**Background**

Our company surveys radio coverage for network operators and builds its own field equipment. Crews need a hexacopter, a six-rotor drone, that carries a radio survey payload under its body. It travels by van and one person sets it up.

**Goals**

- Carry 5 kg of payload; the payload mounting must hold 100 N.
- Hover for 0.6 h with the radio payload, planned at 1,800 W.
- Take off at 16.5 kg with batteries and radio payload, and never above 21 kg.
- Lift at least twice its weight at 21 kg, and fly home if one battery fails.
- Set up in 10 minutes without tools, payload aside. Wrong assembly must not reverse a rotor's thrust.
- Let the payload shift at least 50 mm fore and aft for balance.

**Constraints**

- Volume: 50 a year.
- Size: propellers sweep at most a 2.5 m circle. Packed, with whip antennas off, the body fits 700 x 700 x 650 mm and no other item exceeds 1 m.
- Strength: 21 kg at 1.5 g, carried by any three rotors; landings at 1.5 m/s and 21 kg, with 50 mm of ground clearance under the payload.
- Weather: dust and drizzle.
- Batteries: our fleet packs, 45.6 V, 12.5 Ah, 210 x 90 x 70 mm, 2.5 kg.
- Radio equipment: radio 220 x 122 x 76 mm plus fins, 1.25 kg, 45 W; front end 206 x 96 x 22 mm; two 270 mm whips; panel antenna 142 x 120 x 40 mm, looking forward and about 40° below the horizon.
- Cost: €8,000 each without radio equipment, and €15,000 for all tooling.
- Maker: a general workshop for metal and plastics, with outside suppliers for castings, forgings, extrusions, mouldings, composites, electronics and coatings.

## Design

**Lift and energy first**

The flight time fixes the batteries. One fleet pack holds 45.6 V x 12.5 Ah = 570 Wh, which at 1,800 W lasts 19 minutes. Two hold 1,140 Wh, or 0.63 h. A third would add 2.5 kg to an aircraft that I expect at 18.6 kg, and 21.1 kg breaks the limit. So it is two packs in parallel.

The propeller comes from the 2.5 m circle and the power. I want about 64 mm between neighbouring tips. An 813 mm propeller then needs hubs 877 mm apart and sweeps 2.57 m, which is too much. At equal thrust the power goes roughly with 1/diameter, so a 660 mm propeller turns my 1,824 W estimate into 1,965 W and 0.58 h, which is too short. A 762 mm one would fit, but it lengthens every arm, and arm stiffness is already my worry. I take 711 mm propellers on a 1,550 mm hub circle.

At peak torque, 2.5 N m at 3,800 rpm, I estimate 78 N a rotor, or 468 N for six. Hovering at 21 kg needs 34 N each, so 2.5 x 34/78 = 1.1 N m, against the motor's rated 1.5 N m. Direct drive is enough, on two 15 x 24 x 5 bearings.

**Getting it into the van**

Folding arms are the obvious choice, but they lose here. The joint sits 303 mm from the centre and about 427 mm above the ground, and the pod's far end is 541 mm beyond it. Folded down, the arm meets the ground; folded up, it passes the 650 mm box. Sideways, it meets its neighbour's root 303 mm away. So the arms come off.

Each arm ends in a turned spigot that slides into a socket, and an M55 x 1.5 collar draws it home in about five turns. A spring pawl drops into one of 18 notches, so the collar locks every 20°. The electrical plug sits inside the joint, clocked by a key pin. A second pin, placed by the rotor's hand, stops an arm about 12 mm short in a socket of the other hand. The crew therefore cannot swap rotors of opposite rotation.

The arm tube is bought: roll-wrapped carbon fibre, tapering from 48.5 to 34.5 mm with a 1.5 mm wall. The same tube in aluminium would weigh about 230 g instead of 131 g, or 0.6 kg more over six arms. Here carbon earns its price.

**Where the arm loads meet**

21 kg at 1.5 g on three rotors is 103 N at a motor. I compare two bodies. A load-bearing carbon shell is lightest, but it needs a large mould and hand lay-up for every copy, and the cost and tooling aims rule that out at 50 a year. The other is a metal core inside a plain fairing. I choose the core and accept its mass.

Each socket runs on as a 45 x 1.5 mm aluminium spar through both walls of an upright 60 mm square box. Four M4 ties clamp each box between a 2 mm belly plate and a 2 mm top ring. At the box's outer wall the moment is 103 N x 0.62 m = 64 N m. The spar's section modulus is 2,160 mm³, so it sees 30 MPa, which is low for 6061-T6 with its yield of 240 MPa. Laser-cut plates and sawn tube need no tooling beyond jigs.

The fairing is rotomoulded nylon. It is a hollow body with six stubs, and an injection mould for it would take the whole tooling budget. The lid is vacuum-formed polycarbonate. The motor pods are printed in nylon powder, but each motor plate is screwed to four aluminium pillars, so no screw clamps plastic. The speed controller lies on the pod's aluminium cover with a finned sink below.

**Batteries and wiring**

Side by side the packs measure 210 x 182 mm, 278 mm across the diagonal, so they pass a 304 mm hatch. Stacked, they would stand higher than the lid. They sit on rubber pads between end stops, under two straps.

Full power draws 157 A, so 79 A through each pack's 90 A plug and 26 A to each arm, fused at 30 A. There is deliberately no main fuse: if it opened, the aircraft would fall. A short ahead of the arm fuses is left to the packs' own protection boards, whose trip current must be confirmed before release. One pack alone, held to 90 A, still gives an estimated 325 N against 206 N of weight at 21 kg. Power and signal leads run inside spars and tubes. In the pod they lie in loops, so that the cover comes down with its leads connected.

**Payload, legs and ground**

Two 10 x 1 mm rails hang under the belly, 156 mm apart. Four clamps slide on them, and the payload moves about 90 mm forward before its carrier meets the rail posts, and about 60 mm back before it nears the payload's lead. With 100 N shared by four clamps the rails, also 6061-T6, stay under 50 MPa. Four rubber buffers separate the radio from rotor vibration, and two shoulder screws catch it if a buffer tears. Four screws and one plug release the payload. Its case, nose and bezel are printed, since 50 sets do not repay moulds.

The hanger and case reach 240 mm below the belly plate, and the tilted panel antenna 67 mm further. Putting the plate's underside at 367 mm leaves 60 mm of clearance. One leg a side, splayed 14°, stands on a long skid, which keeps the front and rear open for antennas. Legs and skids are drawn 7075 tube, sawn and drilled. At 480 MPa a 25 x 1 mm leg yields at 209 N m; with a 75 mm lever at the bracket's mouth that is 2.8 kN upward at the skid. The leg brackets are screwed into tapped doublers inside two of the boxes.

**Putting it together**

The core is built and wired on the bench, open on all sides, and then enters the shell from below. Sockets and spars go in through the stubs and are bonded. Legs follow, then the arms, which are built separately, then the deck with its batteries, and the lid. The payload is hung and balanced next, and the propellers go on last. In service, an arm, a leg or the payload changes without opening the core.

**Check against the brief**

- Payload, 5 kg and 100 N: the rails meet it by calculation with the load centred; the buffers and an off-centre load are to be tested. I estimate take-off between 20 and 21 kg with 5 kg aboard; to be weighed.
- 16.5 kg: missed. Arms 5.1, batteries 5.0, lid 0.3 and the rest 8.2 make 18.6 kg. That is the price of the metal core. The 21 kg limit isn't shown to be kept even as drawn, since 20 to 21 kg is an estimate, and stiffer arms and sprung skids will add weight. With 5 kg aboard less than 1 kg is left for it, and whatever goes beyond that must come off elsewhere. I see no cheap way to lose 2.1 kg: will the company accept 18.6 kg and that added weight?
- Hover, 0.6 h: 1,140 Wh over 1,824 W plus 45 W for the radio is 0.61 h, but to empty. With a fifth kept for landing it is about 0.49 h, so missed in practice. Hover power is slightly above the planned 1,800 W. Will 0.49 h do, less what the added weight costs, or must the draw fall to 0.8 x 1,140/0.6 = 1,520 W with a lighter aircraft?
- Twice its weight: 468/206 = 2.3 by estimate; thrust to be tested, as is flight on one pack.
- Arm strength: the spar meets it at 30 MPa; the bonded joints, boxes and plates are to be load-tested. Stiffness is the weak spot. I estimate 3.3 mm at the motor under 103 N; with about 0.6 kg there, the arm's first mode is near 36 Hz, and hover at 2,400 rpm is 40 Hz. Propellers must be balanced, each bell too with its coding pin in, which puts it about 7 g mm out, and the first aircraft tap-tested. That is too close: the arms and their seats in the core must be stiffened until the mode lies well above hover, yet well below the 80 Hz at which the two blades then pass the arm, and the added weight counts against the 21 kg. Climbs will still cross the mode, since full power reaches 63 Hz, so the shake there is to be measured.
- Swept circle: met, 2.26 m.
- Packed size: met. The body is 626 mm across the satellite receiver, about 605 mm long with the payload centred or just under 700 mm with it fully forward, and 550 mm high, in a box of 700 x 700 x 650 mm. An arm with its propeller turned in line is 868 mm.
- Set-up in 10 minutes: to be tested; the collars need no tool. Reversed rotors: met at set-up by the coding pins. In the workshop either propeller would fit any motor, so a pin in each bell, placed by the rotor's hand, holds one of the other hand 6.5 mm off its seat. Hub, clamp and gap are then 18.5 mm, and the 18 mm screws don't reach the bell. Three single phase plugs could be crossed, so the leads share one keyed plug, wired for the hand of that pin. A new motor's pin and plug are still fitted by hand, so rotation is checked after such work.
- Balance shift: met. The clamps slide about 90 mm forward, and about 60 mm rearward before the carrier's edge nears the payload's lead. For that the lead's socket sits 120 mm behind the centre; at 87 mm the edge would catch the lead after about 35 mm. At 60 mm rearward the plug and the gland are 98 mm apart, and the lead, laid in a loop, is about 150 mm long.
- Radio equipment: met. All of it is drawn at the brief's sizes, and the panel antenna looks forward and 41° below the horizon.
- Ground clearance: met at rest, 60 mm. In a hard landing the legs, skids and buffers may take about 11 mm, which leaves just under 50 mm. That is a miss, so the legs must be longer, as under Landing; to be measured in the drop test.
- Landing: missed. 21 kg at 1.5 m/s brings 23.6 J. With 209 N m at its root and 310 mm free, a leg stores only about 6 J in bending before it yields, so the skids, core and arms must take half of the energy. A landing on one skid would probably bend its leg; to be drop-tested. The skids need sprung mounts that absorb the landing, even on one skid, before a leg or a payload rail yields. Their travel is to be worked out, and the legs lengthened to keep 50 mm at full travel.
- Dust and drizzle: to be tested. Lid and arm joints are sealed, but the motors, the pods' air slots, the belly plate's spare holes and the payload's air inlets are open. Mesh over the holes and a filter at the inlets, neither of them drawn so far, must be worked out together with the cooling before that test.
- Cost: not costed, neither the €8,000 each nor the €15,000 for tooling; both need suppliers' prices before release. The metal core, the rotomoulded shell and the printed pods and case serve it.

**Stiff legs and soft arms**

The model below has neither the stiffer arms nor the sprung skids with their longer legs yet. Both hold up its release, as do the company's two answers, the packs' trip current and the suppliers' prices.

design.py (build123d, millimetres) builds the pieces and their assembly, and ends with product, the parts list, where each made piece names the folder of its shop programs. Its other words: bodies: what moves as one, the first standing still; joins: how the copies of a body hold; joints: a tree, each at 0 in the pose drawn; after: joints that move first; holds_by: the pair that keeps a setting, or hand, or load; followers: pushed along until they touch; cables: drawn only; order: each copy with the way it comes from, and how far; show: about six seconds of the product at work; pushed: stays until it is moved on; slings: cloth or cord fast to two bodies; limbs: a latch, tab or flap that bends as part of its piece; carries: the load of its use; yearly: how many are made in a year; spec: the ratings, loads, sizes and flows of such a product; drives: what moves each axis; tools: tool points with their payload; balances: it walks, flies, swims or balances. Part 1 of 4:

FILE: design.py
"""Industrial hexacopter with an underslung radio payload. x is forward, z up, the skids stand on z = 0."""

import functools
import math

from build123d import *


# ---------------------------------------------------------------- layout
SPAN = 1550  # between opposite propeller hubs
ARM_COUNT, FIRST_ARM, DIHEDRAL = 6, 30, 6  # the rotors lean inward with their arms
ARM_ANGLES = [FIRST_ARM + k * 360 / ARM_COUNT for k in range(ARM_COUNT)]
COLLAR_R, COLLAR_H = 303, 58.5  # middle of a collar: from the centre, above the shell's underside
MAST_ARM = 4  # the right-hand stub carries the mast and the telemetry whip
CLEAR = {3: 3.4, 4: 4.5}  # clearance holes
PIN_HOLE = 3.1  # for a 3 mm pin or screw that sets an angle
PITCH = {3: 0.5, 4: 0.7, 5: 0.8}
WASHER = {3: 0.5, 4: 0.8}  # thickness
GLUE_GAP, PRINT_PLAY = 0.3, 0.4  # on the diameter: of a bonded seat, and of a hole in a printed piece
INSERTS = {3: 4, 4: 6}  # length of a heat-set insert; its hole is 1 wider than its thread

# ---------------------------------------------------------------- shell and lid
SHELL_WALL = 2.5
WAIST_R, WAIST_H, FLANK_R, RIM_H = 190, 40, 290, 114
BELLY_EDGE, RIM_EDGE, STUB_BLEND, FLARE_BLEND = 10, 4, 36, 50
STUB_D, STUB_END = 54, -8  # along the arm, from the middle of the collar
STUB_BORE = 50
STUB_FLARE = [(-160, 50, -12), (-64, STUB_D / 2, 0)]  # along the arm, radius, drop
STUB_PIN_X, WHIP_X, MAST_X = -35, -49, -60
SMA_THREAD, SMA_HOLE, SMA_NUT, MAST_LEAD_HOLE = 6.35, 6.5, (7.9, 1.8), 6  # SMA bulkhead with a 1/4-36 thread
HATCH_R = 152
FLOOR_FLAT, FLOOR_NOTCH_R, FLOOR_NOTCH_W = 157.5, 175, 70  # the core goes in from below, through a hexagon with a notch at each arm
RIVET_NUT, RIVET_NUT_HEAD, RIVET_NUT_THREAD, RIVET_NUT_SEAT = (5, 8.2), (8, 0.8), 3.7, 8.5  # the belly screws clamp the plate to their heads, and no nylon
FACET_X, FACET_H, SKIRT_LEAN = 178.8, 115, 10  # flats for the hinge and the latch
LAMP_H, LAMP_HOLE = 16, 12
LID_R, LID_H, LID_WALL, CROWN_R, LID_EDGE = 180, 62, 1.5, 430, 14
LID_RING_BORE, LID_RING_T = 156, 1.5
GASKET_R, GASKET_T, GASKET_GAP = (169, 175), 5, 3.4  # soft foam, squeezed by a third with 65 N at the latch
LID_OPENS = 105  # a cord holds it there, 150 short of the front rotors' discs
STAY_D, STAY_HOLE, STAY_KNOT, STAY_LUG, STAY_FOOT = 2.5, 3, 6, (148, -52), (0, -125)  # the lug by radius and angle
LID_RING_Z = RIM_H + GASKET_GAP
LID_Z = LID_RING_Z + LID_RING_T + 0.1  # with its glue line
HINGE_L, HINGE_W, HINGE_T, HINGE_KNUCKLE, HINGE_PIN = 40, 40, 1.1, 4.6, 2.4
HINGE_HOLES, HINGE_HOLE, HINGE_SINK = (11.3, 12), 3.3, 5.5
NUT_PLATE = (12, 36, 3)  # tapped, bonded behind the hinge and the latch
LATCH_X, LATCH_HOOK, LATCH_HOLE_X = -8.2, 13.2, -14  # up the rear flat: the latch from the lid's joint, its hook and holes from the latch
LATCH_L, LATCH_W, LATCH_T, LATCH_WIRE, LATCH_PIN, LATCH_BASE, LATCH_NOSE = 40, 15, 0.8, 1.8, 2, 32.5, 3.8
LATCH_PIVOT_Z, BAIL_PIVOT = 5, (-6, 3.9)  # shut, the bail pulls 1.1 past the lever's centre
SAFETY_PIVOT, SAFETY_SWING = (-28.5, 3.2), 25  # a sprung safety catch hooks over the lever's tail
CATCH_L, CATCH_HOOK_W, CATCH_HOLES = 10, 7.5, (6, HINGE_HOLES[1])

# Each arm's socket runs on as a spar through both walls of an upright box. Four ties clamp each box between the belly plate and the
# top ring, so thrust, legs, batteries and payload meet in metal. 103 N lifts a motor by about 3 and stresses the core to 70 MPa at most.
BELLY_R, BELLY_T, BELLY_SCREW_R, BELLY_SCREWS = 180, 2, 171, 12
BOX_R, BOX_W, BOX_H, BOX_WALL, TIE_AT = 135, 60, 74, 1.5, 26.3  # the ties stand in its corners, and locate it
SPAR_D, SPAR_WALL, SPAR_L, SPAR_START, SPAR_PLAY = 45, 1.5, 164, -40, 0.1
RING_FLATS, RING_LOBE, RING_WINDOW, RING_T, DRIVER_ROOM = (118, 153), 67, 42, 2, 10
CLINCH = {3: (4.2, 6.3, 1.5), 4: (5.4, 7.9, 2)}  # clinch nuts: hole, body, height
DOUBLER_W, DOUBLER_T, DOUBLER_NOTCH = 56.4, 5, 8  # tapped for a leg's screws, inside its box
UPRIGHT_W, UPRIGHT_T, UPRIGHT_BAR, UPRIGHT_TAB, UPRIGHT_GLUE = 44, 3, 7, 12, 0.1
DECK_SIZE, DECK_R, DECK_T, DECK_SCREW_R, DECK_NUT_HOLE = (200, 270), 146, 1.5, 137, 9.5
DECK_Z = BOX_H + RING_T
PACK, PACK_GAP, VOLTS = (210, 90, 70), 2, 45.6  # two packs of twelve cells and 12.5 Ah in parallel
END_STOP_Y, END_STOP_H, END_STOP_PLAY = (40, 84), 18, 0.5  # folded up from the deck at both ends of each pack
GRIP_PAD, GRIP_PAD_X = (12, 176, 2), 93
PLUG_GRIP = 0.06  # a power plug holds by its sprung contacts, drawn as this much oversize
STRAP_X, STRAP_W, STRAP_T = 55, 20, 1.5
POWER_SOCKET_AT, POWER_SOCKET, POWER_SOCKET_SCREWS = (140, 20.5), (11, 22), 16  # XT90 panel socket

# ---------------------------------------------------------------- avionics
BOARD_R, BOARD_T, BOARD_Z, BOARD_HOLES, BOARD_HOLE = 90, 1.6, 10, (38, 44), 3.2
OUTLET_R, OUTLET, OUTLET_PINS, OUTLET_HOLE, PAYLOAD_OUTLET_R = 76, (8, 16, 22), 7.2, 4.5, 67  # XT60, upright, with its plug
INLET_AT, INLET, INLET_PINS, INLET_HOLE = (60, 16), (38, 21, 11), 10.9, 3.8  # XT90, lying, with its plug
AVIONICS_ANGLE, AVIONICS_R, AVIONICS_PLUG = 120, 70, (6, 17, 10)
TRAY, TRAY_GAP = (90, 104, 2), 20
AUTOPILOT, PAD, PAD_AT = (84, 44, 16), (14, 12, 5), (32, 14)
PORT, PORT_PITCH = (11, 5, 3), (16, 12)  # fifteen sockets in the flight controller's top
TELEMETRY, RECEIVER, RADIO_Y = (54, 26, 11), (46, 24, 10), 38
SWITCH_AT, SWITCH_HOLE = (68, -100), 7.4
AERIAL_AT, AERIAL_D, AERIAL_L = (-40, 104), 8, 28  # the control receiver's two quarter-wave stubs hang under the belly plate
PAYLOAD_SOCKET_R, PAYLOAD_SOCKET_ANGLE, PAYLOAD_SOCKET, PAYLOAD_SOCKET_SCREWS = 120, 180, (9, 17), 12.5  # XT60 panel socket, so far back that the carrier can slide 60 before it nears the lead

# ---------------------------------------------------------------- arm joint; z runs outward along the arm
COLLAR_D, COLLAR_L, COLLAR_LIP, COLLAR_BORE = 62, 14, 3, 49.2
COLLAR_THREAD, COLLAR_PITCH = 55, 1.5  # M55 x 1.5
ARM_DRAW = 33  # along its axis, until an arm is free of its socket
FLUTES, FLUTE_D, FLUTE_DEPTH, FLUTE_L = 18, 6, 0.7, 10  # finger grip
NOTCH_W, NOTCH_DEPTH = 4, 3  # in the collar's inner end, one in line with each flute; a pawl lies in one and locks the collar both ways
PAWL_T, PAWL_W, PAWL_TONGUE, PAWL_TAB, PAWL_ANGLE, PAWL_LIFT = 0.5, 10, 3.7, 7.5, -40, 8  # a finger lifts its tab for the collar's last two turns
PAWL_START, PAWL_SCREW_X, PAWL_BENDS, PAWL_BEND_R, PAWL_TAPER_END = -39, (-35, -28.5), [(-24, 6), (-6.7, 39)], 2, -9  # each bend by place and angle
JOINT_FACE, SOCKET_END, SOCKET_SHOULDER, SOCKET_BORE, SOCKET_NECK = 1, -68, -38.5, 42, 38
NOSE_PLAY, INSERT_PLAY = 0.06, 0.1  # on the diameter
LAND_D, LAND_END, LAND_PLAY = 48, -3.5, 0.1
O_RING, GROOVE_D, GROOVE_W, GROOVE_Z = (45, 1.5), 45.7, 2, -1.5  # stretched into a groove of the spigot, and squeezed by a fifth
KEY_D, KEY_L, KEY_Z, KEY_PROUD, KEYWAY_R, KEYWAY_MOUTH = 3, 5, -26, 1.2, 22.4, 5  # the key is in its way 16 before the contacts meet
CODE_Z, CODE_ANGLES = -14, {1: 90, -1: -120}  # a second pin, by the rotor's hand, stops an arm 12 short in a socket of the other hand
FLANGE_D, NOSE_END, SPIGOT_END, SPIGOT_BORE = 53, -30, 64, 38
SPIGOT_PIN_Z = 57
PLUG_L, PLUG_LIP, SHROUD_D, SHROUD_DEPTH, CONTACT_L = 14, 1, 30, 9.5, 8
CONTACTS = [(0, 7, 4), (0, -7, 4), (-9, 1.5, 1.5), (-9, -1.5, 1.5)]  # x, y, diameter: plus, minus and the signal pair
TUBE_START = COLLAR_L / 2 - COLLAR_LIP
TUBE_D = (48.5, 34.5)
TUBE_WALL = 1.5

# ---------------------------------------------------------------- pod and rotor; the origin is where the arm's axis meets the motor's
POD_D, POD_H, POD_WALL, POD_EDGE = 120, 48, 1.6, 7
POD_SCREWS = (14, 44)
POD_OPENING_R, POD_LEDGE, POD_BOSS_D = 46, 2, 10.5
PILLAR_D, PILLAR_BODY, PILLAR_TAP = 6, (8, 34), 8  # the motor plate is screwed to four metal pillars, whose shoulders lift the pod
POD_TUBE_END, POD_SOCKET_D, POD_WEB, POD_PIN_X, POD_PIN_L, POD_PIN_BOSS = -28, 40, 6, -38, 40, 7
PLATE_R, MOTOR_PLATE_T, COVER_T = 50.5, 3, 1.2
COVER_VENT, COVER_VENT_Y = (44, 5), 25
SINK, SINK_BASE, SINK_GROOVES, SINK_GROOVE_W, SINK_SCREW_X, SINK_SEAT_D = (80, 32, 5), 1.5, 8, 2.5, 14, 8
ESC, ESC_X = (60, 36, 14), 10
ESC_PLUG, ESC_PLUG_AT = (8, 18, 14), (-4, 6, 19)  # it lies on top of the speed controller
PHASE_PLUG = (16, 4, 8)  # keyed, in the speed controller's side; it pulls out, but is drawn in one with its socket
MOTOR_D, MOTOR_H = 90, 31
MOTOR_FOOT, MOTOR_BOLT_R, STATOR_D, SLOTS, MAGNETS = 5, 18, 81, 36, 42
BEARING, BEARING_Z = (15, 24, 5), (2, 17)  # 6802
PROP_D = 711
PROP_PITCH, HUB_D, HUB_H, PROP_PILOT, PROP_BOLT_R = 213, 38, 10, 10, 10
BLADE = [(12, 28, 8), (40, 32, 7), (80, 54, 6), (125, 66, 5), (180, 61, 4.2), (240, 50, 3.4), (300, 36, 2.6), (338, 23, 1.8), (PROP_D / 2, 8, 1)]  # radius, chord, thickness
PROP_CLAMP_D, PROP_CLAMP_T = 32, 2
PROP_CODE_R, PROP_CODE_ANGLE, PROP_CODE_SEAT, PROP_CODE_PROUD = 14, 22.5, 5.5, 6.5  # a pin in the bell, by the rotor's hand, holds a propeller of the other hand out of its screws' reach
PROP_ANGLES = [70, 100, 60, 110, 80, 120]
HUB_Z = POD_H / 2 + MOTOR_H + HUB_H / 2
MOTOR_X = round((SPAN / 2 - COLLAR_R + HUB_Z * math.sin(math.radians(DIHEDRAL))) / math.cos(math.radians(DIHEDRAL)))
TUBE_L = MOTOR_X + POD_TUBE_END - TUBE_START
PILLAR_L = POD_H - MOTOR_PLATE_T - COVER_T

LEG_D, LEG_L, LEG_WALL, LEG_SPLAY, LEG_Y = 25, 335, 1, 14, 149
BRACKET_D, BRACKET_FLANGE, BRACKET_BOSS, BRACKET_L, BRACKET_SEAT, BRACKET_BORE = 58, 9.5, 31, 50, 12, 20
BRACKET_SCREWS = [(21, 0), (-21, 0), (9, -18), (-9, -18)]  # y runs outward: the splay pulls on the inner screws, and presses the rim under the box's outer wall
BRACKET_RECESS, BRACKET_SCALLOP, BRACKET_BOLT_Z, TUBE_PLAY = (8, 5), 10, 34, 0.1
SKID_D, SKID_L, SKID_WALL = 20, 526, 1
TEE_L, TEE_D, TEE_H, TEE_SOCKET_D, TEE_SLIT, TEE_EAR_W, TEE_SCREW = 62, 26, 42, 32, 1.5, 12, (20.5, 23)
TEE_PIN_D, TEE_PIN_Z = 4, 31  # flush spring pins hold the tee on its leg, and the bonded skid in its tee
CAP_D, CAP_L, CAP_DEPTH = 35, 40, 32
LEG_REACH = BRACKET_SEAT + LEG_L + TEE_D / 2
SHELL_Z = CAP_D / 2 + LEG_REACH * math.cos(math.radians(LEG_SPLAY)) + BELLY_T

# ---------------------------------------------------------------- mast and antennas
MAST_D, MAST_WALL, MAST_L, MAST_RAKE, MAST_SEAT, MAST_GRIP = 8, 1, 68, 15, 8, 14
SADDLE_X, SADDLE_W, SADDLE_T = (-71, -30), 22, 2.5
HEAD_H, HEAD_T, PUCK_X, PUCK_D, PUCK_H, PUCK_SCREW_Y = 14, 3, 22, 74, 15, 16
HEAD_SCREW_AT, HEAD_BOSS = (10, -7), 8
WHIP_L, PAYLOAD_WHIP_L = 195, 270

# ---------------------------------------------------------------- payload hanger
RAIL_D, RAIL_WALL, RAIL_L, RAIL_Y, RAIL_DROP, POST_X = 10, 1, 320, 78, 32.5, 151
POST_STEM, POST_EYE, POST_L, POST_TAP = 9, 16, 42.5, 10
CLAMP_X, CLAMP_W, CLAMP_R, CLAMP_EAR, CLAMP_SCREW, CLAMP_SLIT = 44, 8, 9, 18, 13, 2.5
CARRIER, CARRIER_WINDOW = (100, 196, 2.5), (64, 50)
SPOOL_D, SPOOL_T, SPOOL_STEM, SPOOL_H, SPOOL_BORE, SPOOL_SCREW_R, SPOOL_TAP = 84, 2.5, 28, 27, 10, 9.5, 9
BUFFER_D, BUFFER_H, BUFFER_AT = 15, 15, 24
SAFETY_X, SAFETY_HOLE, SAFETY_SCREW = 33, 8, (6, 20, 9.5)  # two ISO 7379 screws catch the payload after a drop of 2.5, should a buffer tear
MOUNT, MOUNT_CORNER, MOUNT_POCKET, MOUNT_SCREWS, MOUNT_RECESS = (100, 76, 12), 8, (34, 64), (41, 29), (8, 6)

# ---------------------------------------------------------------- radio payload; z = 0 is the case's underside
CASE_W, CASE_WALL, CASE_CORNERS = 142, 2.5, (8, 20)
CASE_ROWS = [(-172, 142), (-120, 142), (-55, 129), (90, 124), (118, 124)]  # x, height
(CASE_REAR, CASE_H), (CASE_FRONT, CASE_FRONT_H) = CASE_ROWS[0], CASE_ROWS[-1]
CASE_VENTS, CASE_FLOOR_RAIL, CASE_GLAND = 12, 8, (-140, 30)
RADIO, RADIO_X = (220, 122, 76), -25
RADIO_SCREW_X, RADIO_SCREW_Z, RADIO_LOW_SCREW = (-88, -39, -16, 7), 66, (-65, 13)
SIDE_PLATES_X, SIDE_PLATE_Z, SIDE_PLATE_T = [(-146, -80), (-50, 26)], (61, 90), 1
BEZEL_L, BEZEL_SCREWS = 10, [(66, 28), (62, 130)]
DISPLAY, DISPLAY_Z, REAR_PLUGS, REAR_PLUG_HOLE, LED_AT = (96, 60), 68, [(42, 129), (42, 13)], 12, (-58, 14)
NOSE_START, NOSE_TIP, NOSE_W, NOSE_Z, NOSE_RIBS = 102, 182, 120, (15, 111), 6
NOSE_SCREW_X, NOSE_SCREW_Z = 110, (51, 67, 83, 99)
FAN, FAN_T, FAN_Z, FAN_SCREWS, FAN_HOLE = 50, 10, 80, 20, 4.3
LOWER_PLATE_X, LOWER_PLATE_W, LOWER_PLATE_T, LOWER_GAP = (-174, 62), 130, 1.5, 30
STANDOFF_X, STANDOFF_Y = (-166, -52, 54), 58
FRONT_END, FRONT_END_X, FRONT_END_SCREWS = (206, 96, 22), -59, (84, 36)
PAYLOAD_WHIP_X, PAYLOAD_WHIP_DROOP, PAYLOAD_WHIP_SWEEP = -156, 6, 5
FRONT_END_LEAD_X, FRONT_END_LEAD_HOLE = -150, 12
PANEL, PANEL_X, PANEL_TILT, PANEL_SCREWS = (142, 120, 40), 266, 49, [(0, 27), (28, 27)]
RADOME_SCREWS = (58, 54)
PANEL_ARM_W, PANEL_ARM_T, PANEL_ARM_NECK, PANEL_ARM_Z, PANEL_ARM_SCREW_Z = 68, 5, 38, (17, 47), 32

ON_FLOOR = (Align.CENTER, Align.CENTER, Align.MIN)
HANGING = (Align.CENTER, Align.CENTER, Align.MAX)
FLIP = Rot(180, 0, 0)
AXIAL = Rot(0, 90, 0)  # lays a turned piece along the arm, its +x downward
IN_JOINT = AXIAL.inverse()  # takes a place on the arm into such a piece's coordinates


# ================================================================ helpers
def corners(x, y):
    return [(x, y), (-x, y), (-x, -y), (x, -y)]


def ring_of(r, count, start=0.0):
    return [(r * math.cos(a), r * math.sin(a)) for a in (math.radians(start + 360 * k / count) for k in range(count))]


def half_section(points):
    """The half section of a round piece, from (radius, z) points."""
    with BuildSketch(Plane.XZ, mode=Mode.PRIVATE) as section:
        Polygon(*points, align=None)
    return section.sketch


def bore(places, d, depth, back=0.0):
    """A hole at each place, along its -z, begun `back` above it."""
    with BuildPart(mode=Mode.PRIVATE) as holes:
        with Locations(*[place * Pos(0, 0, back) for place in places]):
            Cylinder(d / 2, depth + back, align=HANGING)
    return holes.part


def blind_thread(d, thread, drilled):
    """A tapped hole along -z, with the tap drill's deeper hole and its point."""
    core = (d - PITCH[d]) / 2
    with BuildPart(mode=Mode.PRIVATE) as hole:
        revolve(half_section([(0, 0), (0, -drilled - 0.6 * core), (core, -drilled), (core, -thread), (d / 2, -thread), (d / 2, 0)]), Axis.Z)
    return hole.part


def plain_tube(d, wall, length):
    with BuildPart(mode=Mode.PRIVATE) as tube:
        with BuildSketch():
            Circle(d / 2)
            Circle(d / 2 - wall, mode=Mode.SUBTRACT)
        extrude(amount=length)
    return tube.part


def rounded_block(size, corner, edge=0.0):
    with BuildPart(mode=Mode.PRIVATE) as block:
        with BuildSketch():
            RectangleRounded(size[0], size[1], corner)
        extrude(amount=size[2])
        if edge:
            fillet(block.faces().sort_by(Axis.Z)[-1].edges(), edge)
    return block.part


def folded(underside, t, r):
    """The side view of a sheet of thickness t that is folded up, with the inner radius r, at each corner of its underside."""
    with BuildSketch(Plane.XZ, mode=Mode.PRIVATE) as side:
        with BuildLine():
            FilletPolyline(*underside, radius=r + t)
            offset(amount=t, side=Side.LEFT)
        make_face()
    return side.sketch


def spot_of(place):
    return place.position.X, place.position.Y


def tube_d(z):
    """The arm tube's outside diameter at z from the middle of the collar."""
    return TUBE_D[0] + (TUBE_D[1] - TUBE_D[0]) * (z - TUBE_START) / TUBE_L


# ================================================================ frames, in the shell's coordinates
STUBS = [Rot(0, 0, angle) * Pos(COLLAR_R, 0, COLLAR_H) * Rot(0, -DIHEDRAL, 0) for angle in ARM_ANGLES]
HINGE_FLAT = Pos(FACET_X, 0, FACET_H) * Rot(0, 90 - SKIRT_LEAN, 0)  # z out of the flat, x down it
LATCH_FLAT = Rot(0, 0, 180) * HINGE_FLAT * Rot(0, 0, 180)  # x up the flat
HINGE_HOLES_LOW, HINGE_HOLES_HIGH = ([HINGE_FLAT * Pos(way * HINGE_HOLES[0], side * HINGE_HOLES[1]) for side in (1, -1)] for way in (1, -1))
LATCH_BASE_HOLES = [LATCH_FLAT * Pos(LATCH_X + LATCH_HOLE_X, side * HINGE_HOLES[1]) for side in (1, -1)]
CATCH_PLATE_HOLES = [LATCH_FLAT * Pos(LATCH_X + LATCH_HOOK + CATCH_HOLES[0], side * CATCH_HOLES[1]) for side in (1, -1)]
STUB_PIN_HOLES = [stub * Pos(STUB_PIN_X, 0, STUB_D / 2) for stub in STUBS]
PAWL_SEAT = Rot(PAWL_ANGLE, 0, 0) * Pos(0, 0, STUB_D / 2)  # on its stub
PAWL_HOLES = [PAWL_SEAT * Pos(x, 0) for x in PAWL_SCREW_X]
MAST_ROOT = Pos(MAST_X, 0, STUB_D / 2) * Rot(0, MAST_RAKE + DIHEDRAL, 0)  # on its stub
WHIP_HOLE = STUBS[MAST_ARM] * Pos(WHIP_X, 0, -STUB_D / 2) * FLIP
LAMP_SEAT = Pos(WAIST_R - 0.3, 0, LAMP_H) * AXIAL
BELLY_HOLES = ring_of(BELLY_SCREW_R, BELLY_SCREWS, 180 / BELLY_SCREWS)
BOX_PLACES = [Rot(0, 0, angle) * Pos(BOX_R, 0) for angle in ARM_ANGLES]
TIE_HOLES = [spot_of(box * Pos(x, y)) for box in BOX_PLACES for x, y in corners(TIE_AT, TIE_AT)]
UPRIGHT_PLACES = [Rot(0, 0, angle - FIRST_ARM) * Pos(RING_FLATS[1] + GLUE_GAP / 2, 0) for angle in ARM_ANGLES]
LEG_HOLES = [(side * x, side * (LEG_Y + y)) for side in (1, -1) for x, y in BRACKET_SCREWS]
AERIAL_HOLES = [(AERIAL_AT[0], side * AERIAL_AT[1]) for side in (1, -1)]
POST_HOLES = corners(POST_X, RAIL_Y)
DECK_HOLES = corners(DECK_SCREW_R * math.cos(math.radians(60)), DECK_SCREW_R * math.sin(math.radians(60)))
OUTLET_PLACES = [Rot(0, 0, angle) * Pos(OUTLET_R, 0) for angle in ARM_ANGLES] + [Rot(0, 0, 180) * Pos(PAYLOAD_OUTLET_R, 0)]  # on the power board
INLET_PLACES = [Pos(INLET_AT[0], side * INLET_AT[1]) for side in (1, -1)]
AVIONICS_PLACE = Rot(0, 0, AVIONICS_ANGLE) * Pos(AVIONICS_R, 0)
PAYLOAD_SOCKET_PLACE = Rot(0, 0, PAYLOAD_SOCKET_ANGLE) * Pos(PAYLOAD_SOCKET_R, 0)
PAYLOAD_SOCKET_HOLES = [(0, PAYLOAD_SOCKET_SCREWS), (0, -PAYLOAD_SOCKET_SCREWS)]


# ================================================================ body
def behind_flats(inset):
    """All that lies outside the flats for the hinge and the latch."""
    with BuildPart(mode=Mode.PRIVATE) as outside:
        with Locations(HINGE_FLAT * Pos(0, 0, -inset), LATCH_FLAT * Pos(0, 0, -inset)):
            Box(160, 90, 20, align=ON_FLOOR)
    return outside.part


@functools.cache
def stub_skin(inset=0.0):
    with BuildPart(mode=Mode.PRIVATE) as stub:
        for x, r, drop in [*STUB_FLARE, (STUB_END - inset, STUB_D / 2, 0)]:
            with BuildSketch(Plane(origin=(x, 0, drop), x_dir=(0, 0, 1), z_dir=(1, 0, 0))):
                Circle(r - inset)
        loft(ruled=True)
        fillet(stub.edges().filter_by(lambda e: abs(e.center().X - STUB_FLARE[-1][0]) < 0.1), FLARE_BLEND + inset)
    return stub.part


@functools.cache
def shell_skin(inset=0.0):
    """The body with its six stubs as one solid, or with an inset the room inside it."""
    with BuildPart(mode=Mode.PRIVATE) as skin:
        with BuildSketch(Plane.XZ):
            with Locations((WAIST_R - FLANK_R, WAIST_H)):
                Circle(FLANK_R - inset)
            with Locations((0, WAIST_H)):
                Rectangle(2 * WAIST_R, 260, align=(Align.MIN, Align.CENTER), mode=Mode.INTERSECT)
        revolve(axis=Axis.Z)
        with Locations(*STUBS):
            add(stub_skin(inset))
        roots = skin.edges().filter_by(lambda e: e.is_closed and e.geom_type == GeomType.BSPLINE and math.hypot(e.center().X, e.center().Y) < WAIST_R + 5)
        fillet(roots, STUB_BLEND + inset)
        split(bisect_by=Plane.XY.offset(inset), keep=Keep.TOP)
        split(bisect_by=Plane.XY.offset(RIM_H - inset), keep=Keep.BOTTOM)
        fillet(skin.faces().sort_by(Axis.Z)[0].edges(), BELLY_EDGE - inset)
        fillet(skin.faces().sort_by(Axis.Z)[-1].edges(), RIM_EDGE - inset)
        add(behind_flats(inset), mode=Mode.SUBTRACT)
    return skin.part


# Each group: places (the drill goes along their -z), diameter, depth
SHELL_DRILLING = [
    ([stub * Pos(STUB_END, 0, 0) * AXIAL for stub in STUBS], STUB_BORE, STUB_END - SOCKET_END + 6),
    ([Pos(x, y) * FLIP for x, y in BELLY_HOLES], RIVET_NUT[0], 6),
    (HINGE_HOLES_LOW + LATCH_BASE_HOLES, CLEAR[3], 6),
    (STUB_PIN_HOLES + [stub * place for stub in STUBS for place in PAWL_HOLES], PIN_HOLE, 6),
    ([STUBS[MAST_ARM] * MAST_ROOT], MAST_LEAD_HOLE, 9),
    ([WHIP_HOLE], SMA_HOLE, 7),
    ([LAMP_SEAT], LAMP_HOLE, 9),
]


def floor_opening():
    with BuildSketch(mode=Mode.PRIVATE) as opening:
        RegularPolygon(FLOOR_FLAT, ARM_COUNT, major_radius=False, rotation=FIRST_ARM)
        with PolarLocations(FLOOR_FLAT, ARM_COUNT, FIRST_ARM):
            Rectangle(FLOOR_NOTCH_W, FLOOR_NOTCH_W)
        Circle(FLOOR_NOTCH_R, mode=Mode.INTERSECT)
        fillet(opening.vertices(), 4)
    return opening.sketch


def make_shell():
    with BuildPart() as shell:
        add(shell_skin())
        add(shell_skin(SHELL_WALL), mode=Mode.SUBTRACT)
        with Locations((0, 0, RIM_H)):
            Cylinder(HATCH_R, 4 * SHELL_WALL, mode=Mode.SUBTRACT)
        extrude(floor_opening(), 2 * SHELL_WALL, both=True, mode=Mode.SUBTRACT)
        for places, d, depth in SHELL_DRILLING:
            add(bore(places, d, depth, back=2), mode=Mode.SUBTRACT)
        add(bore([Pos(x, y) * FLIP for x, y in BELLY_HOLES], RIVET_NUT_SEAT, RIVET_NUT_HEAD[1]), mode=Mode.SUBTRACT)
    return shell.part


def lid_skin(inset=0.0, below=0.0):
    lean = math.tan(math.radians(SKIRT_LEAN))
    r = LID_R - inset / math.cos(math.radians(SKIRT_LEAN))
    with BuildPart(mode=Mode.PRIVATE) as dome:
        with BuildSketch(Plane.XZ) as section:
            with Locations((0, LID_H - CROWN_R)):
                Circle(CROWN_R - inset)
            Polygon((0, -below), (r + lean * below, -below), (r - lean * 2 * LID_H, 2 * LID_H), (0, 2 * LID_H), align=None, mode=Mode.INTERSECT)
            fillet(section.vertices().sort_by(Axis.X)[-2], LID_EDGE - inset)
        revolve(axis=Axis.Z)
        with Locations((0, 0, -LID_Z)):
            add(behind_flats(inset), mode=Mode.SUBTRACT)
    return dome.part


LID_DRILLING = [([Pos(0, 0, -LID_Z) * place for place in HINGE_HOLES_HIGH + CATCH_PLATE_HOLES], CLEAR[3], 4)]


def make_lid():
    with BuildPart() as lid:
        add(lid_skin())
        add(lid_skin(LID_WALL, below=1), mode=Mode.SUBTRACT)
        for places, d, depth in LID_DRILLING:
            add(bore(places, d, depth, back=1), mode=Mode.SUBTRACT)
    return lid.part


NUT_PLATE_HOLES = [(0, HINGE_HOLES[1]), (0, -HINGE_HOLES[1])]


def make_nut_plate():
    with BuildPart() as plate:
        with BuildSketch():
            RectangleRounded(NUT_PLATE[0], NUT_PLATE[1], 3)
            with Locations(*NUT_PLATE_HOLES):
                Circle(3 / 2, mode=Mode.SUBTRACT)
        extrude(amount=NUT_PLATE[2])
    return plate.part


def make_lid_ring():
    flat = FACET_X - (LID_Z - FACET_H) * math.tan(math.radians(SKIRT_LEAN))
    with BuildPart() as ring:
        with BuildSketch():
            Circle(LID_R)
            Rectangle(2 * flat, 3 * LID_R, mode=Mode.INTERSECT)
            Circle(LID_RING_BORE, mode=Mode.SUBTRACT)
            with PolarLocations(STAY_LUG[0], 1, STAY_LUG[1]):
                SlotCenterPoint((7, 0), (0, 0), 16)
                Circle(STAY_HOLE / 2, mode=Mode.SUBTRACT)
        extrude(amount=LID_RING_T)
    return ring.part


def make_lid_gasket():
    with BuildPart() as gasket:
        with BuildSketch():
            Circle(GASKET_R[1])
            Circle(GASKET_R[0], mode=Mode.SUBTRACT)
        extrude(amount=GASKET_T)
    return gasket.part


def make_belly_plate():
    with BuildPart() as plate:
        with BuildSketch():
            Circle(BELLY_R)
            for spots, d in ((BELLY_HOLES + corners(*BOARD_HOLES), CLEAR[3]), (TIE_HOLES + LEG_HOLES + POST_HOLES, CLEAR[4]), ([SWITCH_AT], SWITCH_HOLE), (AERIAL_HOLES, SMA_HOLE)):
                with Locations(*spots):
                    Circle(d / 2, mode=Mode.SUBTRACT)
            with Locations(PAYLOAD_SOCKET_PLACE):
                Rectangle(PAYLOAD_SOCKET[0] + 0.4, PAYLOAD_SOCKET[1] + 0.4, mode=Mode.SUBTRACT)
                with Locations(*PAYLOAD_SOCKET_HOLES):
                    Circle(CLEAR[3] / 2, mode=Mode.SUBTRACT)
            with Locations(*[place * Pos(UPRIGHT_T / 2, 0) for place in UPRIGHT_PLACES]):
                Rectangle(UPRIGHT_T + GLUE_GAP, UPRIGHT_TAB + GLUE_GAP, mode=Mode.SUBTRACT)
            with PolarLocations(132, 12, 15):  # spare fixing holes for other payloads; they also drain the bay
                Circle(CLEAR[4] / 2, mode=Mode.SUBTRACT)
        extrude(amount=BELLY_T)
    return plate.part


BOX_BORE = Pos(0, 0, COLLAR_H - (COLLAR_R - BOX_R) * math.tan(math.radians(DIHEDRAL))) * Rot(0, -DIHEDRAL, 0) * AXIAL


def make_spar_box():
    """x runs outward, under the arm."""
    with BuildPart() as box:
        with BuildSketch():
            Rectangle(BOX_W, BOX_W)
            Rectangle(BOX_W - 2 * BOX_WALL, BOX_W - 2 * BOX_WALL, mode=Mode.SUBTRACT)
        extrude(amount=BOX_H)
        add(bore([BOX_BORE], SPAR_D + SPAR_PLAY, BOX_W, back=BOX_W), mode=Mode.SUBTRACT)
    return box.part


POWER_SOCKETS = [(POWER_SOCKET_AT[0], side * POWER_SOCKET_AT[1]) for side in (1, -1)]
POWER_SOCKET_HOLES = [(x, y + side * POWER_SOCKET_SCREWS) for x, y in POWER_SOCKETS for side in (1, -1)]
RING_NUT_HOLES = [(TIE_HOLES, CLINCH[4][0]), (DECK_HOLES, CLINCH[3][0])]


def make_top_ring():
    with BuildPart() as ring:
        with BuildSketch() as outline:
            RegularPolygon(RING_FLATS[1], ARM_COUNT, major_radius=False, rotation=FIRST_ARM)
            RegularPolygon(BOX_R + RING_LOBE / 2, ARM_COUNT, major_radius=False, mode=Mode.INTERSECT)
            RegularPolygon(RING_FLATS[0], ARM_COUNT, major_radius=False, rotation=FIRST_ARM, mode=Mode.SUBTRACT)
            with Locations(*BOX_PLACES):
                Rectangle(RING_LOBE, RING_LOBE)
            fillet(outline.vertices(), 4)
            with Locations(*BOX_PLACES):
                RectangleRounded(RING_WINDOW, RING_WINDOW, 8, mode=Mode.SUBTRACT)
            with Locations(*POWER_SOCKETS):
                Rectangle(POWER_SOCKET[0] + 0.4, POWER_SOCKET[1] + 0.4, mode=Mode.SUBTRACT)
            for spots, d in (*RING_NUT_HOLES, (POWER_SOCKET_HOLES, CLEAR[3]), (POST_HOLES, DRIVER_ROOM)):
                with Locations(*spots):
                    Circle(d / 2, mode=Mode.SUBTRACT)
        extrude(amount=RING_T)
    return ring.part


DOUBLER_HOLES = [(x, LEG_Y - BOX_R + y) for x, y in BRACKET_SCREWS]


def make_leg_doubler():
    """y runs outward."""
    with BuildPart() as doubler:
        with BuildSketch():
            Rectangle(DOUBLER_W, DOUBLER_W)
            for spots, d in ((corners(TIE_AT, TIE_AT), DOUBLER_NOTCH), (DOUBLER_HOLES, 4)):
                with Locations(*spots):
                    Circle(d / 2, mode=Mode.SUBTRACT)
        extrude(amount=DOUBLER_T)
    return doubler.part


def make_upright():
    """It stands in a slot of the belly plate, lies against the top ring, and props the shell's rim."""
    height = RIM_H - SHELL_WALL - UPRIGHT_GLUE
    window = (height - 4 * UPRIGHT_BAR) / 3
    with BuildPart() as upright:
        with BuildSketch():
            Rectangle(UPRIGHT_W, height, align=(Align.CENTER, Align.MIN))
            Rectangle(UPRIGHT_TAB, BELLY_T, align=(Align.CENTER, Align.MAX))
            with Locations((0, height / 2)):
                with GridLocations(0, window + UPRIGHT_BAR, 1, 3):
                    RectangleRounded(UPRIGHT_W - 2 * UPRIGHT_BAR, window, 4, mode=Mode.SUBTRACT)
        extrude(amount=UPRIGHT_T)
    return upright.part


STRAP_Y = PACK[1] + PACK_GAP / 2
END_STOP_X = PACK[0] / 2 + END_STOP_PLAY + DECK_T
DECK_SIDE = [(-END_STOP_X, END_STOP_H), (-END_STOP_X, 0), (END_STOP_X, 0), (END_STOP_X, END_STOP_H)]


def deck_outline(reach):
    """The deck from above, with its end stops running out to x = reach."""
    with BuildSketch(mode=Mode.PRIVATE) as outline:
        Rectangle(*DECK_SIZE)
        Circle(DECK_R, mode=Mode.INTERSECT)
        with GridLocations(0, sum(END_STOP_Y), 1, 2):
            Rectangle(2 * reach, END_STOP_Y[1] - END_STOP_Y[0])
        with GridLocations(0, 24, 1, 7):
            SlotOverall(76, 16, mode=Mode.SUBTRACT)
        with GridLocations(152, 0, 2, 1):
            SlotOverall(110, 12, rotation=90, mode=Mode.SUBTRACT)
        with Locations(*corners(STRAP_X, STRAP_Y + STRAP_T / 2)):
            SlotOverall(STRAP_W + 6, 4, mode=Mode.SUBTRACT)
        covered = [(x, y) for x, y in TIE_HOLES if abs(x) < DECK_SIZE[0] / 2 and abs(y) < DECK_SIZE[1] / 2]
        for spots, d in ((covered, DECK_NUT_HOLE), (DECK_HOLES, CLEAR[3]), ([STAY_FOOT], STAY_HOLE)):
            with Locations(*spots):
                Circle(d / 2, mode=Mode.SUBTRACT)
    return outline.sketch


def make_battery_deck():
    with BuildPart() as deck:
        extrude(folded(DECK_SIDE, DECK_T, DECK_T), DECK_R, both=True)
        extrude(deck_outline(END_STOP_X + 1), END_STOP_H + 1, both=True, mode=Mode.INTERSECT)
    return deck.part


def make_grip_pad():
    return rounded_block(GRIP_PAD, 3)


def make_power_board():
    with BuildPart() as board:
        with BuildSketch():
            RegularPolygon(BOARD_R, ARM_COUNT, rotation=FIRST_ARM)
            with Locations(*corners(*BOARD_HOLES)):
                Circle(BOARD_HOLE / 2, mode=Mode.SUBTRACT)
            for places, pitch, d in ((OUTLET_PLACES, OUTLET_PINS, OUTLET_HOLE), (INLET_PLACES, INLET_PINS, INLET_HOLE)):
                with Locations(*places):
                    with GridLocations(0, pitch, 1, 2):
                        Circle(d / 2, mode=Mode.SUBTRACT)
        extrude(amount=BOARD_T)
    return board.part


def make_avionics_tray():
    with BuildPart() as tray:
        with BuildSketch():
            RectangleRounded(TRAY[0], TRAY[1], 6)
            RectangleRounded(40, 32, 5, mode=Mode.SUBTRACT)
            with Locations(*corners(*BOARD_HOLES)):
                Circle(CLEAR[3] / 2, mode=Mode.SUBTRACT)
        extrude(amount=TRAY[2])
    return tray.part


def make_damper_pad():
    with BuildPart() as pad:
        with BuildSketch():
            RectangleRounded(PAD[0], PAD[1], 2)
        extrude(amount=PAD[2])
    return pad.part


# ================================================================ arms
# Turned pieces: (radius, z) along the outside from the low end up, and along the inside from the high end down
SOCKET_R, NOSE_R = (STUB_BORE - GLUE_GAP) / 2, (SOCKET_BORE - NOSE_PLAY) / 2
SOCKET_OUTSIDE = [(SOCKET_R - 0.8, SOCKET_END), (SOCKET_R, SOCKET_END + 0.8), (SOCKET_R, STUB_END), (COLLAR_THREAD / 2 - 1, STUB_END), (COLLAR_THREAD / 2, STUB_END + 1),
                  (COLLAR_THREAD / 2, JOINT_FACE - 1), (COLLAR_THREAD / 2 - 1, JOINT_FACE)]
LAND_SEAT_R, LAND_SEAT_Z, SPAR_SEAT_R = (LAND_D + LAND_PLAY) / 2, LAND_END - 0.2, (SPAR_D + SPAR_PLAY) / 2
SOCKET_INSIDE = [(LAND_SEAT_R + 0.4, JOINT_FACE), (LAND_SEAT_R, JOINT_FACE - 1), (LAND_SEAT_R, LAND_SEAT_Z), (SOCKET_BORE / 2 + 0.5, LAND_SEAT_Z), (SOCKET_BORE / 2, LAND_SEAT_Z - 0.5),
                 (SOCKET_BORE / 2, SOCKET_SHOULDER), (SOCKET_NECK / 2, SOCKET_SHOULDER), (SOCKET_NECK / 2, SPAR_START),
                 (SPAR_SEAT_R, SPAR_START), (SPAR_SEAT_R, SOCKET_END + 0.5), (SPAR_SEAT_R + 0.5, SOCKET_END)]


def shank_r(z):
    return (tube_d(z) - GLUE_GAP) / 2 - TUBE_WALL


SPIGOT_OUTSIDE = [(NOSE_R - 0.5, NOSE_END), (NOSE_R, NOSE_END + 0.5), (NOSE_R, LAND_END), (LAND_D / 2 - 0.3, LAND_END), (LAND_D / 2, LAND_END + 0.3), (LAND_D / 2, JOINT_FACE),
                  (FLANGE_D / 2, JOINT_FACE), (FLANGE_D / 2, TUBE_START), (shank_r(TUBE_START), TUBE_START), (shank_r(SPIGOT_END - 0.6), SPIGOT_END - 0.6), (shank_r(SPIGOT_END) - 0.6, SPIGOT_END)]
SPIGOT_INSIDE = [(SPIGOT_BORE / 2 + 1, SPIGOT_END), (SPIGOT_BORE / 2, SPIGOT_END - 1), (SPIGOT_BORE / 2, NOSE_END + 0.3), (SPIGOT_BORE / 2 + 0.3, NOSE_END)]
COLLAR_OUTSIDE = [(COLLAR_D / 2 - 0.8, -COLLAR_L / 2), (COLLAR_D / 2, 0.8 - COLLAR_L / 2), (COLLAR_D / 2, COLLAR_L / 2 - 1.5), (COLLAR_D / 2 - 1.5, COLLAR_L / 2)]
COLLAR_INSIDE = [(COLLAR_BORE / 2, COLLAR_L / 2), (COLLAR_BORE / 2, TUBE_START), (COLLAR_THREAD / 2 + 0.2, TUBE_START), (COLLAR_THREAD / 2 + 0.2, JOINT_FACE), (COLLAR_THREAD / 2, JOINT_FACE),
                 (COLLAR_THREAD / 2, 0.4 - COLLAR_L / 2), (COLLAR_THREAD / 2 + 0.4, -COLLAR_L / 2)]
SOCKET_SCREW_HOLES = [IN_JOINT * place * Pos(0, 0, SOCKET_R - STUB_D / 2) for place in [Pos(STUB_PIN_X, 0, STUB_D / 2), *PAWL_HOLES]]
SPIGOT_KEY = Pos(NOSE_R, 0, KEY_Z) * AXIAL
SPIGOT_CODES = {hand: Rot(0, 0, angle) * Pos(NOSE_R, 0, CODE_Z) * AXIAL for hand, angle in CODE_ANGLES.items()}
SPIGOT_PIN = Pos(shank_r(SPIGOT_PIN_Z), 0, SPIGOT_PIN_Z) * AXIAL
TUBE_SCREW = Pos(tube_d(SPIGOT_PIN_Z) / 2, 0, SPIGOT_PIN_Z - TUBE_START) * AXIAL


def mast_drilling(r, start=0):
    """Holes for the mast's lead and the whip's jack, in a wall of radius r whose own z = 0 lies at z = start in the joint. Every socket and spar has them, so that each fits any stub of its hand."""
    sunk = (STUB_D / 2 - r) / math.cos(math.radians(MAST_RAKE + DIHEDRAL))
    frame = Pos(0, 0, -start) * IN_JOINT
    return [([frame * MAST_ROOT * Pos(0, 0, -sunk)], MAST_LEAD_HOLE, 7), ([frame * Pos(WHIP_X, 0, -r) * FLIP], SMA_HOLE, 7)]


SPAR_DRILLING = mast_drilling(SPAR_D / 2, SPAR_START - SPAR_L)


def make_spar():
    with BuildPart() as spar:
        add(plain_tube(SPAR_D, SPAR_WALL, SPAR_L))
        for places, d, depth in SPAR_DRILLING:
            add(bore(places, d, depth, back=2), mode=Mode.SUBTRACT)
    return spar.part


def make_arm_socket(hand):
    """hand is 1 for the arm of an anticlockwise rotor."""
    with BuildPart() as socket:
        revolve(half_section(SOCKET_OUTSIDE + SOCKET_INSIDE), Axis.Z)
        with Locations(Location(), Rot(0, 0, CODE_ANGLES[hand])):
            Box(KEYWAY_R, PIN_HOLE, 3 * abs(SOCKET_END), align=(Align.MIN, Align.CENTER, Align.CENTER), mode=Mode.SUBTRACT)
            with Locations((SOCKET_BORE / 2, 0, LAND_SEAT_Z)):
                Cone(0, KEYWAY_MOUTH / 2, KEYWAY_MOUTH / 2, align=HANGING, mode=Mode.SUBTRACT)
        add(bore(SOCKET_SCREW_HOLES, 3, 6, back=1), mode=Mode.SUBTRACT)
        for places, d, depth in mast_drilling(SOCKET_R):
            add(bore(places, d, depth, back=2), mode=Mode.SUBTRACT)
    return socket.part


def make_arm_spigot():
    """It has the coding pin's hole for either hand."""
    with BuildPart() as spigot:
        revolve(half_section(SPIGOT_OUTSIDE + SPIGOT_INSIDE), Axis.Z)
        with Locations((0, 0, GROOVE_Z - GROOVE_W / 2)):
            add(plain_tube(FLANGE_D, (FLANGE_D - GROOVE_D) / 2, GROOVE_W), mode=Mode.SUBTRACT)
        add(bore([SPIGOT_KEY, *SPIGOT_CODES.values()], PIN_HOLE, 6, back=1), mode=Mode.SUBTRACT)
        add(bore([SPIGOT_PIN], 3, 8, back=1), mode=Mode.SUBTRACT)
    return spigot.part


FLUTE_R = COLLAR_D / 2 - FLUTE_DEPTH + FLUTE_D / 2


def make_arm_collar():
    with BuildPart() as collar:
        revolve(half_section(COLLAR_OUTSIDE + COLLAR_INSIDE), Axis.Z)
        with PolarLocations(FLUTE_R, FLUTES):
            with Locations((0, 0, COLLAR_L / 2)):
                Cylinder(FLUTE_D / 2, FLUTE_L, align=HANGING, mode=Mode.SUBTRACT)
        with PolarLocations(COLLAR_THREAD / 2, FLUTES):
            with Locations((0, 0, -COLLAR_L / 2)):
                Box(COLLAR_D - COLLAR_BORE, NOTCH_W, NOTCH_DEPTH, align=ON_FLOOR, mode=Mode.SUBTRACT)
    return collar.part


(PAWL_ROOT, PAWL_RISE), (PAWL_KNEE, PAWL_TURN) = PAWL_BENDS
PAWL_KNEE_Z = (PAWL_KNEE - PAWL_ROOT) * math.tan(math.radians(PAWL_RISE))
PAWL_SIDE = [(PAWL_START, 0), (PAWL_ROOT, 0), (PAWL_KNEE, PAWL_KNEE_Z), spot_of(Pos(PAWL_KNEE, PAWL_KNEE_Z) * Rot(0, 0, PAWL_RISE + PAWL_TURN) * Pos(PAWL_TAB, 0))]


def pawl_outline(reach):
    """The pawl from above, with its tongue running out to x = reach."""
    edge = [(PAWL_START, PAWL_W / 2), (PAWL_ROOT + 2, PAWL_W / 2), (PAWL_TAPER_END, PAWL_TONGUE / 2), (reach, PAWL_TONGUE / 2)]
    with BuildSketch(mode=Mode.PRIVATE) as outline:
        Polygon(*[(x, -y) for x, y in edge], *edge[::-1], align=None)
        fillet(outline.vertices().group_by(Axis.X)[0], 2)
        with Locations(*[(x, 0) for x in PAWL_SCREW_X]):
            Circle(PIN_HOLE / 2, mode=Mode.SUBTRACT)
    return outline.sketch


def make_collar_pawl():
    """x runs along the arm from the middle of the collar, z out of the stub."""
    with BuildPart() as pawl:
        extrude(folded(PAWL_SIDE, PAWL_T, PAWL_BEND_R), PAWL_W, both=True)
        extrude(pawl_outline(PAWL_KNEE + PAWL_TAB), 2 * PAWL_TAB, both=True, mode=Mode.INTERSECT)
    return pawl.part


def make_arm_tube():
    """Bought cut and drilled. Spigot and pod are bonded to it in one fixture, which holds the key plumb and the motor's seat level across the arm."""
    big, small = TUBE_D[0] / 2, TUBE_D[1] / 2
    with BuildPart() as tube:
        revolve(half_section([(big, 0), (small, TUBE_L), (small - TUBE_WALL, TUBE_L), (big - TUBE_WALL, 0)]), Axis.Z)
        add(bore([TUBE_SCREW], PIN_HOLE, 5, back=1), mode=Mode.SUBTRACT)
        add(bore([Pos(0, 0, MOTOR_X + POD_PIN_X - TUBE_START) * AXIAL], PIN_HOLE, big, back=big), mode=Mode.SUBTRACT)
    return tube.part


POD_PIN = Pos(POD_PIN_X, 0, POD_H / 2 - MOTOR_PLATE_T)  # a dowel passes both walls of the tube; it stands in a blind hole, and the motor plate shuts it in
POD_PIN_DEPTH = POD_PIN_L + 0.3

def make_motor_pod():
    r, half = POD_D / 2, POD_H / 2
    floor, ceiling = COVER_T - half, half - MOTOR_PLATE_T
    with BuildPart() as pod:
        Cylinder(r, POD_H)
        fillet(pod.edges().filter_by(GeomType.CIRCLE), POD_EDGE)
        with BuildSketch(Plane.XZ) as room:
            Polygon((0, floor + POD_LEDGE), (r - POD_WALL, floor + POD_LEDGE), (r - POD_WALL, half - POD_WALL), (PLATE_R + 2, half - POD_WALL), (PLATE_R + 2, ceiling - POD_LEDGE), (0, ceiling - POD_LEDGE), align=None)
            fillet(room.vertices().group_by(Axis.X)[-1], POD_EDGE - POD_WALL)
        revolve(axis=Axis.Z, mode=Mode.SUBTRACT)
        Cylinder(POD_OPENING_R, POD_H, mode=Mode.SUBTRACT)
        with Locations(Pos(-r - 2, 0, 0) * AXIAL):  # socket for the tube, with a shoulder at its inner end
            Cylinder(POD_SOCKET_D / 2, r + POD_TUBE_END + 4, align=ON_FLOOR)
        with BuildSketch(Plane.XZ):  # a web joins the socket to both ledges
            RectangleRounded(POD_D - 1, POD_H - 1, POD_EDGE - 0.5)
            with Locations((POD_TUBE_END, 0)):
                Rectangle(POD_D, POD_H, align=(Align.MAX, Align.CENTER), mode=Mode.INTERSECT)
        extrude(amount=POD_WEB / 2, both=True)
        with Locations(*corners(*POD_SCREWS)):
            Cylinder(POD_BOSS_D / 2, POD_H - 1)
        with Locations(POD_PIN):
            Cylinder(POD_PIN_BOSS / 2, PILLAR_L, align=HANGING)
        with Locations((0, 0, ceiling)):
            Cylinder(PLATE_R + 0.3, half, align=ON_FLOOR, mode=Mode.SUBTRACT)
        with Locations((0, 0, floor)):
            Cylinder(PLATE_R + 0.3, half, align=HANGING, mode=Mode.SUBTRACT)
        mouth, seat = ((tube_d(MOTOR_X + x) + PRINT_PLAY) / 2 for x in (-r - 2, POD_TUBE_END))
        with BuildSketch():
            Polygon((-r - 2, 0), (0, 0), (0, seat - 2.5), (POD_TUBE_END, seat - 2.5), (POD_TUBE_END, seat), (-r - 1.4, mouth), (-r - 2, mouth + 0.6), align=None)
        revolve(axis=Axis.X, mode=Mode.SUBTRACT)
        with Locations(*corners(*POD_SCREWS)):
            Cylinder((PILLAR_D + PRINT_PLAY) / 2, POD_H, mode=Mode.SUBTRACT)
            with Locations((0, 0, floor)):
                Cylinder((PILLAR_BODY[0] + PRINT_PLAY) / 2, PILLAR_BODY[1], align=ON_FLOOR, mode=Mode.SUBTRACT)
        add(bore([POD_PIN], PIN_HOLE, POD_PIN_DEPTH), mode=Mode.SUBTRACT)
    return pod.part


PILLAR_OUTSIDE = [(PILLAR_BODY[0] / 2, 0), (PILLAR_BODY[0] / 2, PILLAR_BODY[1]), (PILLAR_D / 2, PILLAR_BODY[1]), (PILLAR_D / 2, PILLAR_L - 0.3), (PILLAR_D / 2 - 0.3, PILLAR_L)]
PILLAR_DRILL_DEPTH = PILLAR_TAP + 2


def make_pod_pillar():
    with BuildPart() as pillar:
        revolve(half_section([(0, 0), *PILLAR_OUTSIDE, (0, PILLAR_L)]), Axis.Z)
        with Locations(FLIP, Pos(0, 0, PILLAR_L)):
            add(blind_thread(3, PILLAR_TAP, PILLAR_DRILL_DEPTH), mode=Mode.SUBTRACT)
    return pillar.part


MOTOR_BOLTS = ring_of(MOTOR_BOLT_R, 4, 45)
PROP_BOLTS = ring_of(PROP_BOLT_R, 4)
PROP_CODES = {hand: Rot(0, 0, hand * PROP_CODE_ANGLE) * Pos(PROP_CODE_R, 0) for hand in (1, -1)}


def make_motor_plate():
    with BuildPart() as plate:
        with BuildSketch():
            Circle(PLATE_R)
            with BuildSketch(mode=Mode.SUBTRACT) as windows:  # for the phase leads and for cooling air
                Circle(POD_OPENING_R - 3)
                Circle(MOTOR_BOLT_R + 6, mode=Mode.SUBTRACT)
                for x, y in corners(*POD_SCREWS)[:2]:
                    Rectangle(2 * PLATE_R, 10, rotation=math.degrees(math.atan2(y, x)), mode=Mode.SUBTRACT)
                Rectangle(PLATE_R, 12, align=(Align.MAX, Align.CENTER), mode=Mode.SUBTRACT)
                fillet(windows.vertices(), 1.5)
            Circle(11, mode=Mode.SUBTRACT)
            with Locations(*MOTOR_BOLTS):
                Circle(CLEAR[4] / 2, mode=Mode.SUBTRACT)
            with Locations(*corners(*POD_SCREWS)):
                Circle(CLEAR[3] / 2, mode=Mode.SUBTRACT)
        extrude(amount=MOTOR_PLATE_T)
    return plate.part


SINK_HOLES = [(SINK_SCREW_X, 0), (-SINK_SCREW_X, 0)]


def make_pod_cover():
    with BuildPart() as cover:
        with BuildSketch():
            Circle(PLATE_R)
            with Locations((0, COVER_VENT_Y), (0, -COVER_VENT_Y)):
                SlotOverall(*COVER_VENT, mode=Mode.SUBTRACT)
            with Locations(*corners(*POD_SCREWS), *SINK_HOLES):
                Circle(CLEAR[3] / 2, mode=Mode.SUBTRACT)
        extrude(amount=COVER_T)
    return cover.part


SINK_FIN = (SINK[1] - SINK_GROOVES * SINK_GROOVE_W) / (SINK_GROOVES + 1)


def make_heat_sink():
    with BuildPart() as sink:
        add(rounded_block(SINK, 1))
        with BuildSketch(Plane.XY.offset(SINK_BASE)):
            with GridLocations(0, SINK_GROOVE_W + SINK_FIN, 1, SINK_GROOVES):
                Rectangle(SINK[0], SINK_GROOVE_W)
            Rectangle(SINK_GROOVE_W, SINK[1])
            with Locations(*SINK_HOLES):
                Rectangle(SINK_SEAT_D, SINK_GROOVE_W + SINK_FIN)
        extrude(amount=SINK[2], mode=Mode.SUBTRACT)
        with Locations(*SINK_HOLES):
            Cylinder(CLEAR[3] / 2, 3 * SINK[2], mode=Mode.SUBTRACT)
    return sink.part


def make_propeller_clamp():
    with BuildPart() as clamp:
        with BuildSketch():
            Circle(PROP_CLAMP_D / 2)
            Circle(4, mode=Mode.SUBTRACT)
            with Locations(*PROP_BOLTS):
                Circle(CLEAR[3] / 2, mode=Mode.SUBTRACT)
        extrude(amount=PROP_CLAMP_T)
    return clamp.part


# ================================================================ landing gear
BRACKET_TOP = 8  # of the turned blank, before its flange is faced to the splay
BRACKET_OUTSIDE = [(BRACKET_BOSS / 2 - 0.8, -BRACKET_L), (BRACKET_BOSS / 2, 0.8 - BRACKET_L), (BRACKET_BOSS / 2, -BRACKET_FLANGE), (BRACKET_D / 2 - 0.5, -BRACKET_FLANGE),
                   (BRACKET_D / 2, 0.5 - BRACKET_FLANGE), (BRACKET_D / 2, BRACKET_TOP)]
BRACKET_INSIDE = [(BRACKET_BORE / 2, BRACKET_TOP), (BRACKET_BORE / 2, -BRACKET_SEAT), ((LEG_D + TUBE_PLAY) / 2, -BRACKET_SEAT), ((LEG_D + TUBE_PLAY) / 2, 0.6 - BRACKET_L), (LEG_D / 2 + 0.65, -BRACKET_L)]
BRACKET_FACE = Rot(-LEG_SPLAY, 0, 0)
BRACKET_BOLT = Pos(BRACKET_BOSS / 2, 0, -BRACKET_BOLT_Z) * AXIAL
BRACKET_TIES = [(side * TIE_AT, BOX_R + TIE_AT - LEG_Y) for side in (1, -1)]  # its rim is scalloped round the heads of two ties
LEG_BOLT_HOLE = 4.1
TEE_PIN = Pos(0, TEE_SOCKET_D / 2, TEE_PIN_Z) * Rot(-90, 0, 0)
SKID_PIN = Pos(0, TEE_D / 2, 0) * Rot(-90, 0, 0)
SKID_DRILLING = [([Pos(0, (SKID_D - TEE_D) / 2, SKID_L / 2) * SKID_PIN], TEE_PIN_D, SKID_D + 3)]
LEG_DRILLING = [([Pos(LEG_D / 2, 0, LEG_L + BRACKET_SEAT - BRACKET_BOLT_Z) * AXIAL], LEG_BOLT_HOLE, LEG_D + 3),
                ([Pos(0, (LEG_D - TEE_SOCKET_D) / 2, -TEE_D / 2) * TEE_PIN], TEE_PIN_D, LEG_D + 3)]
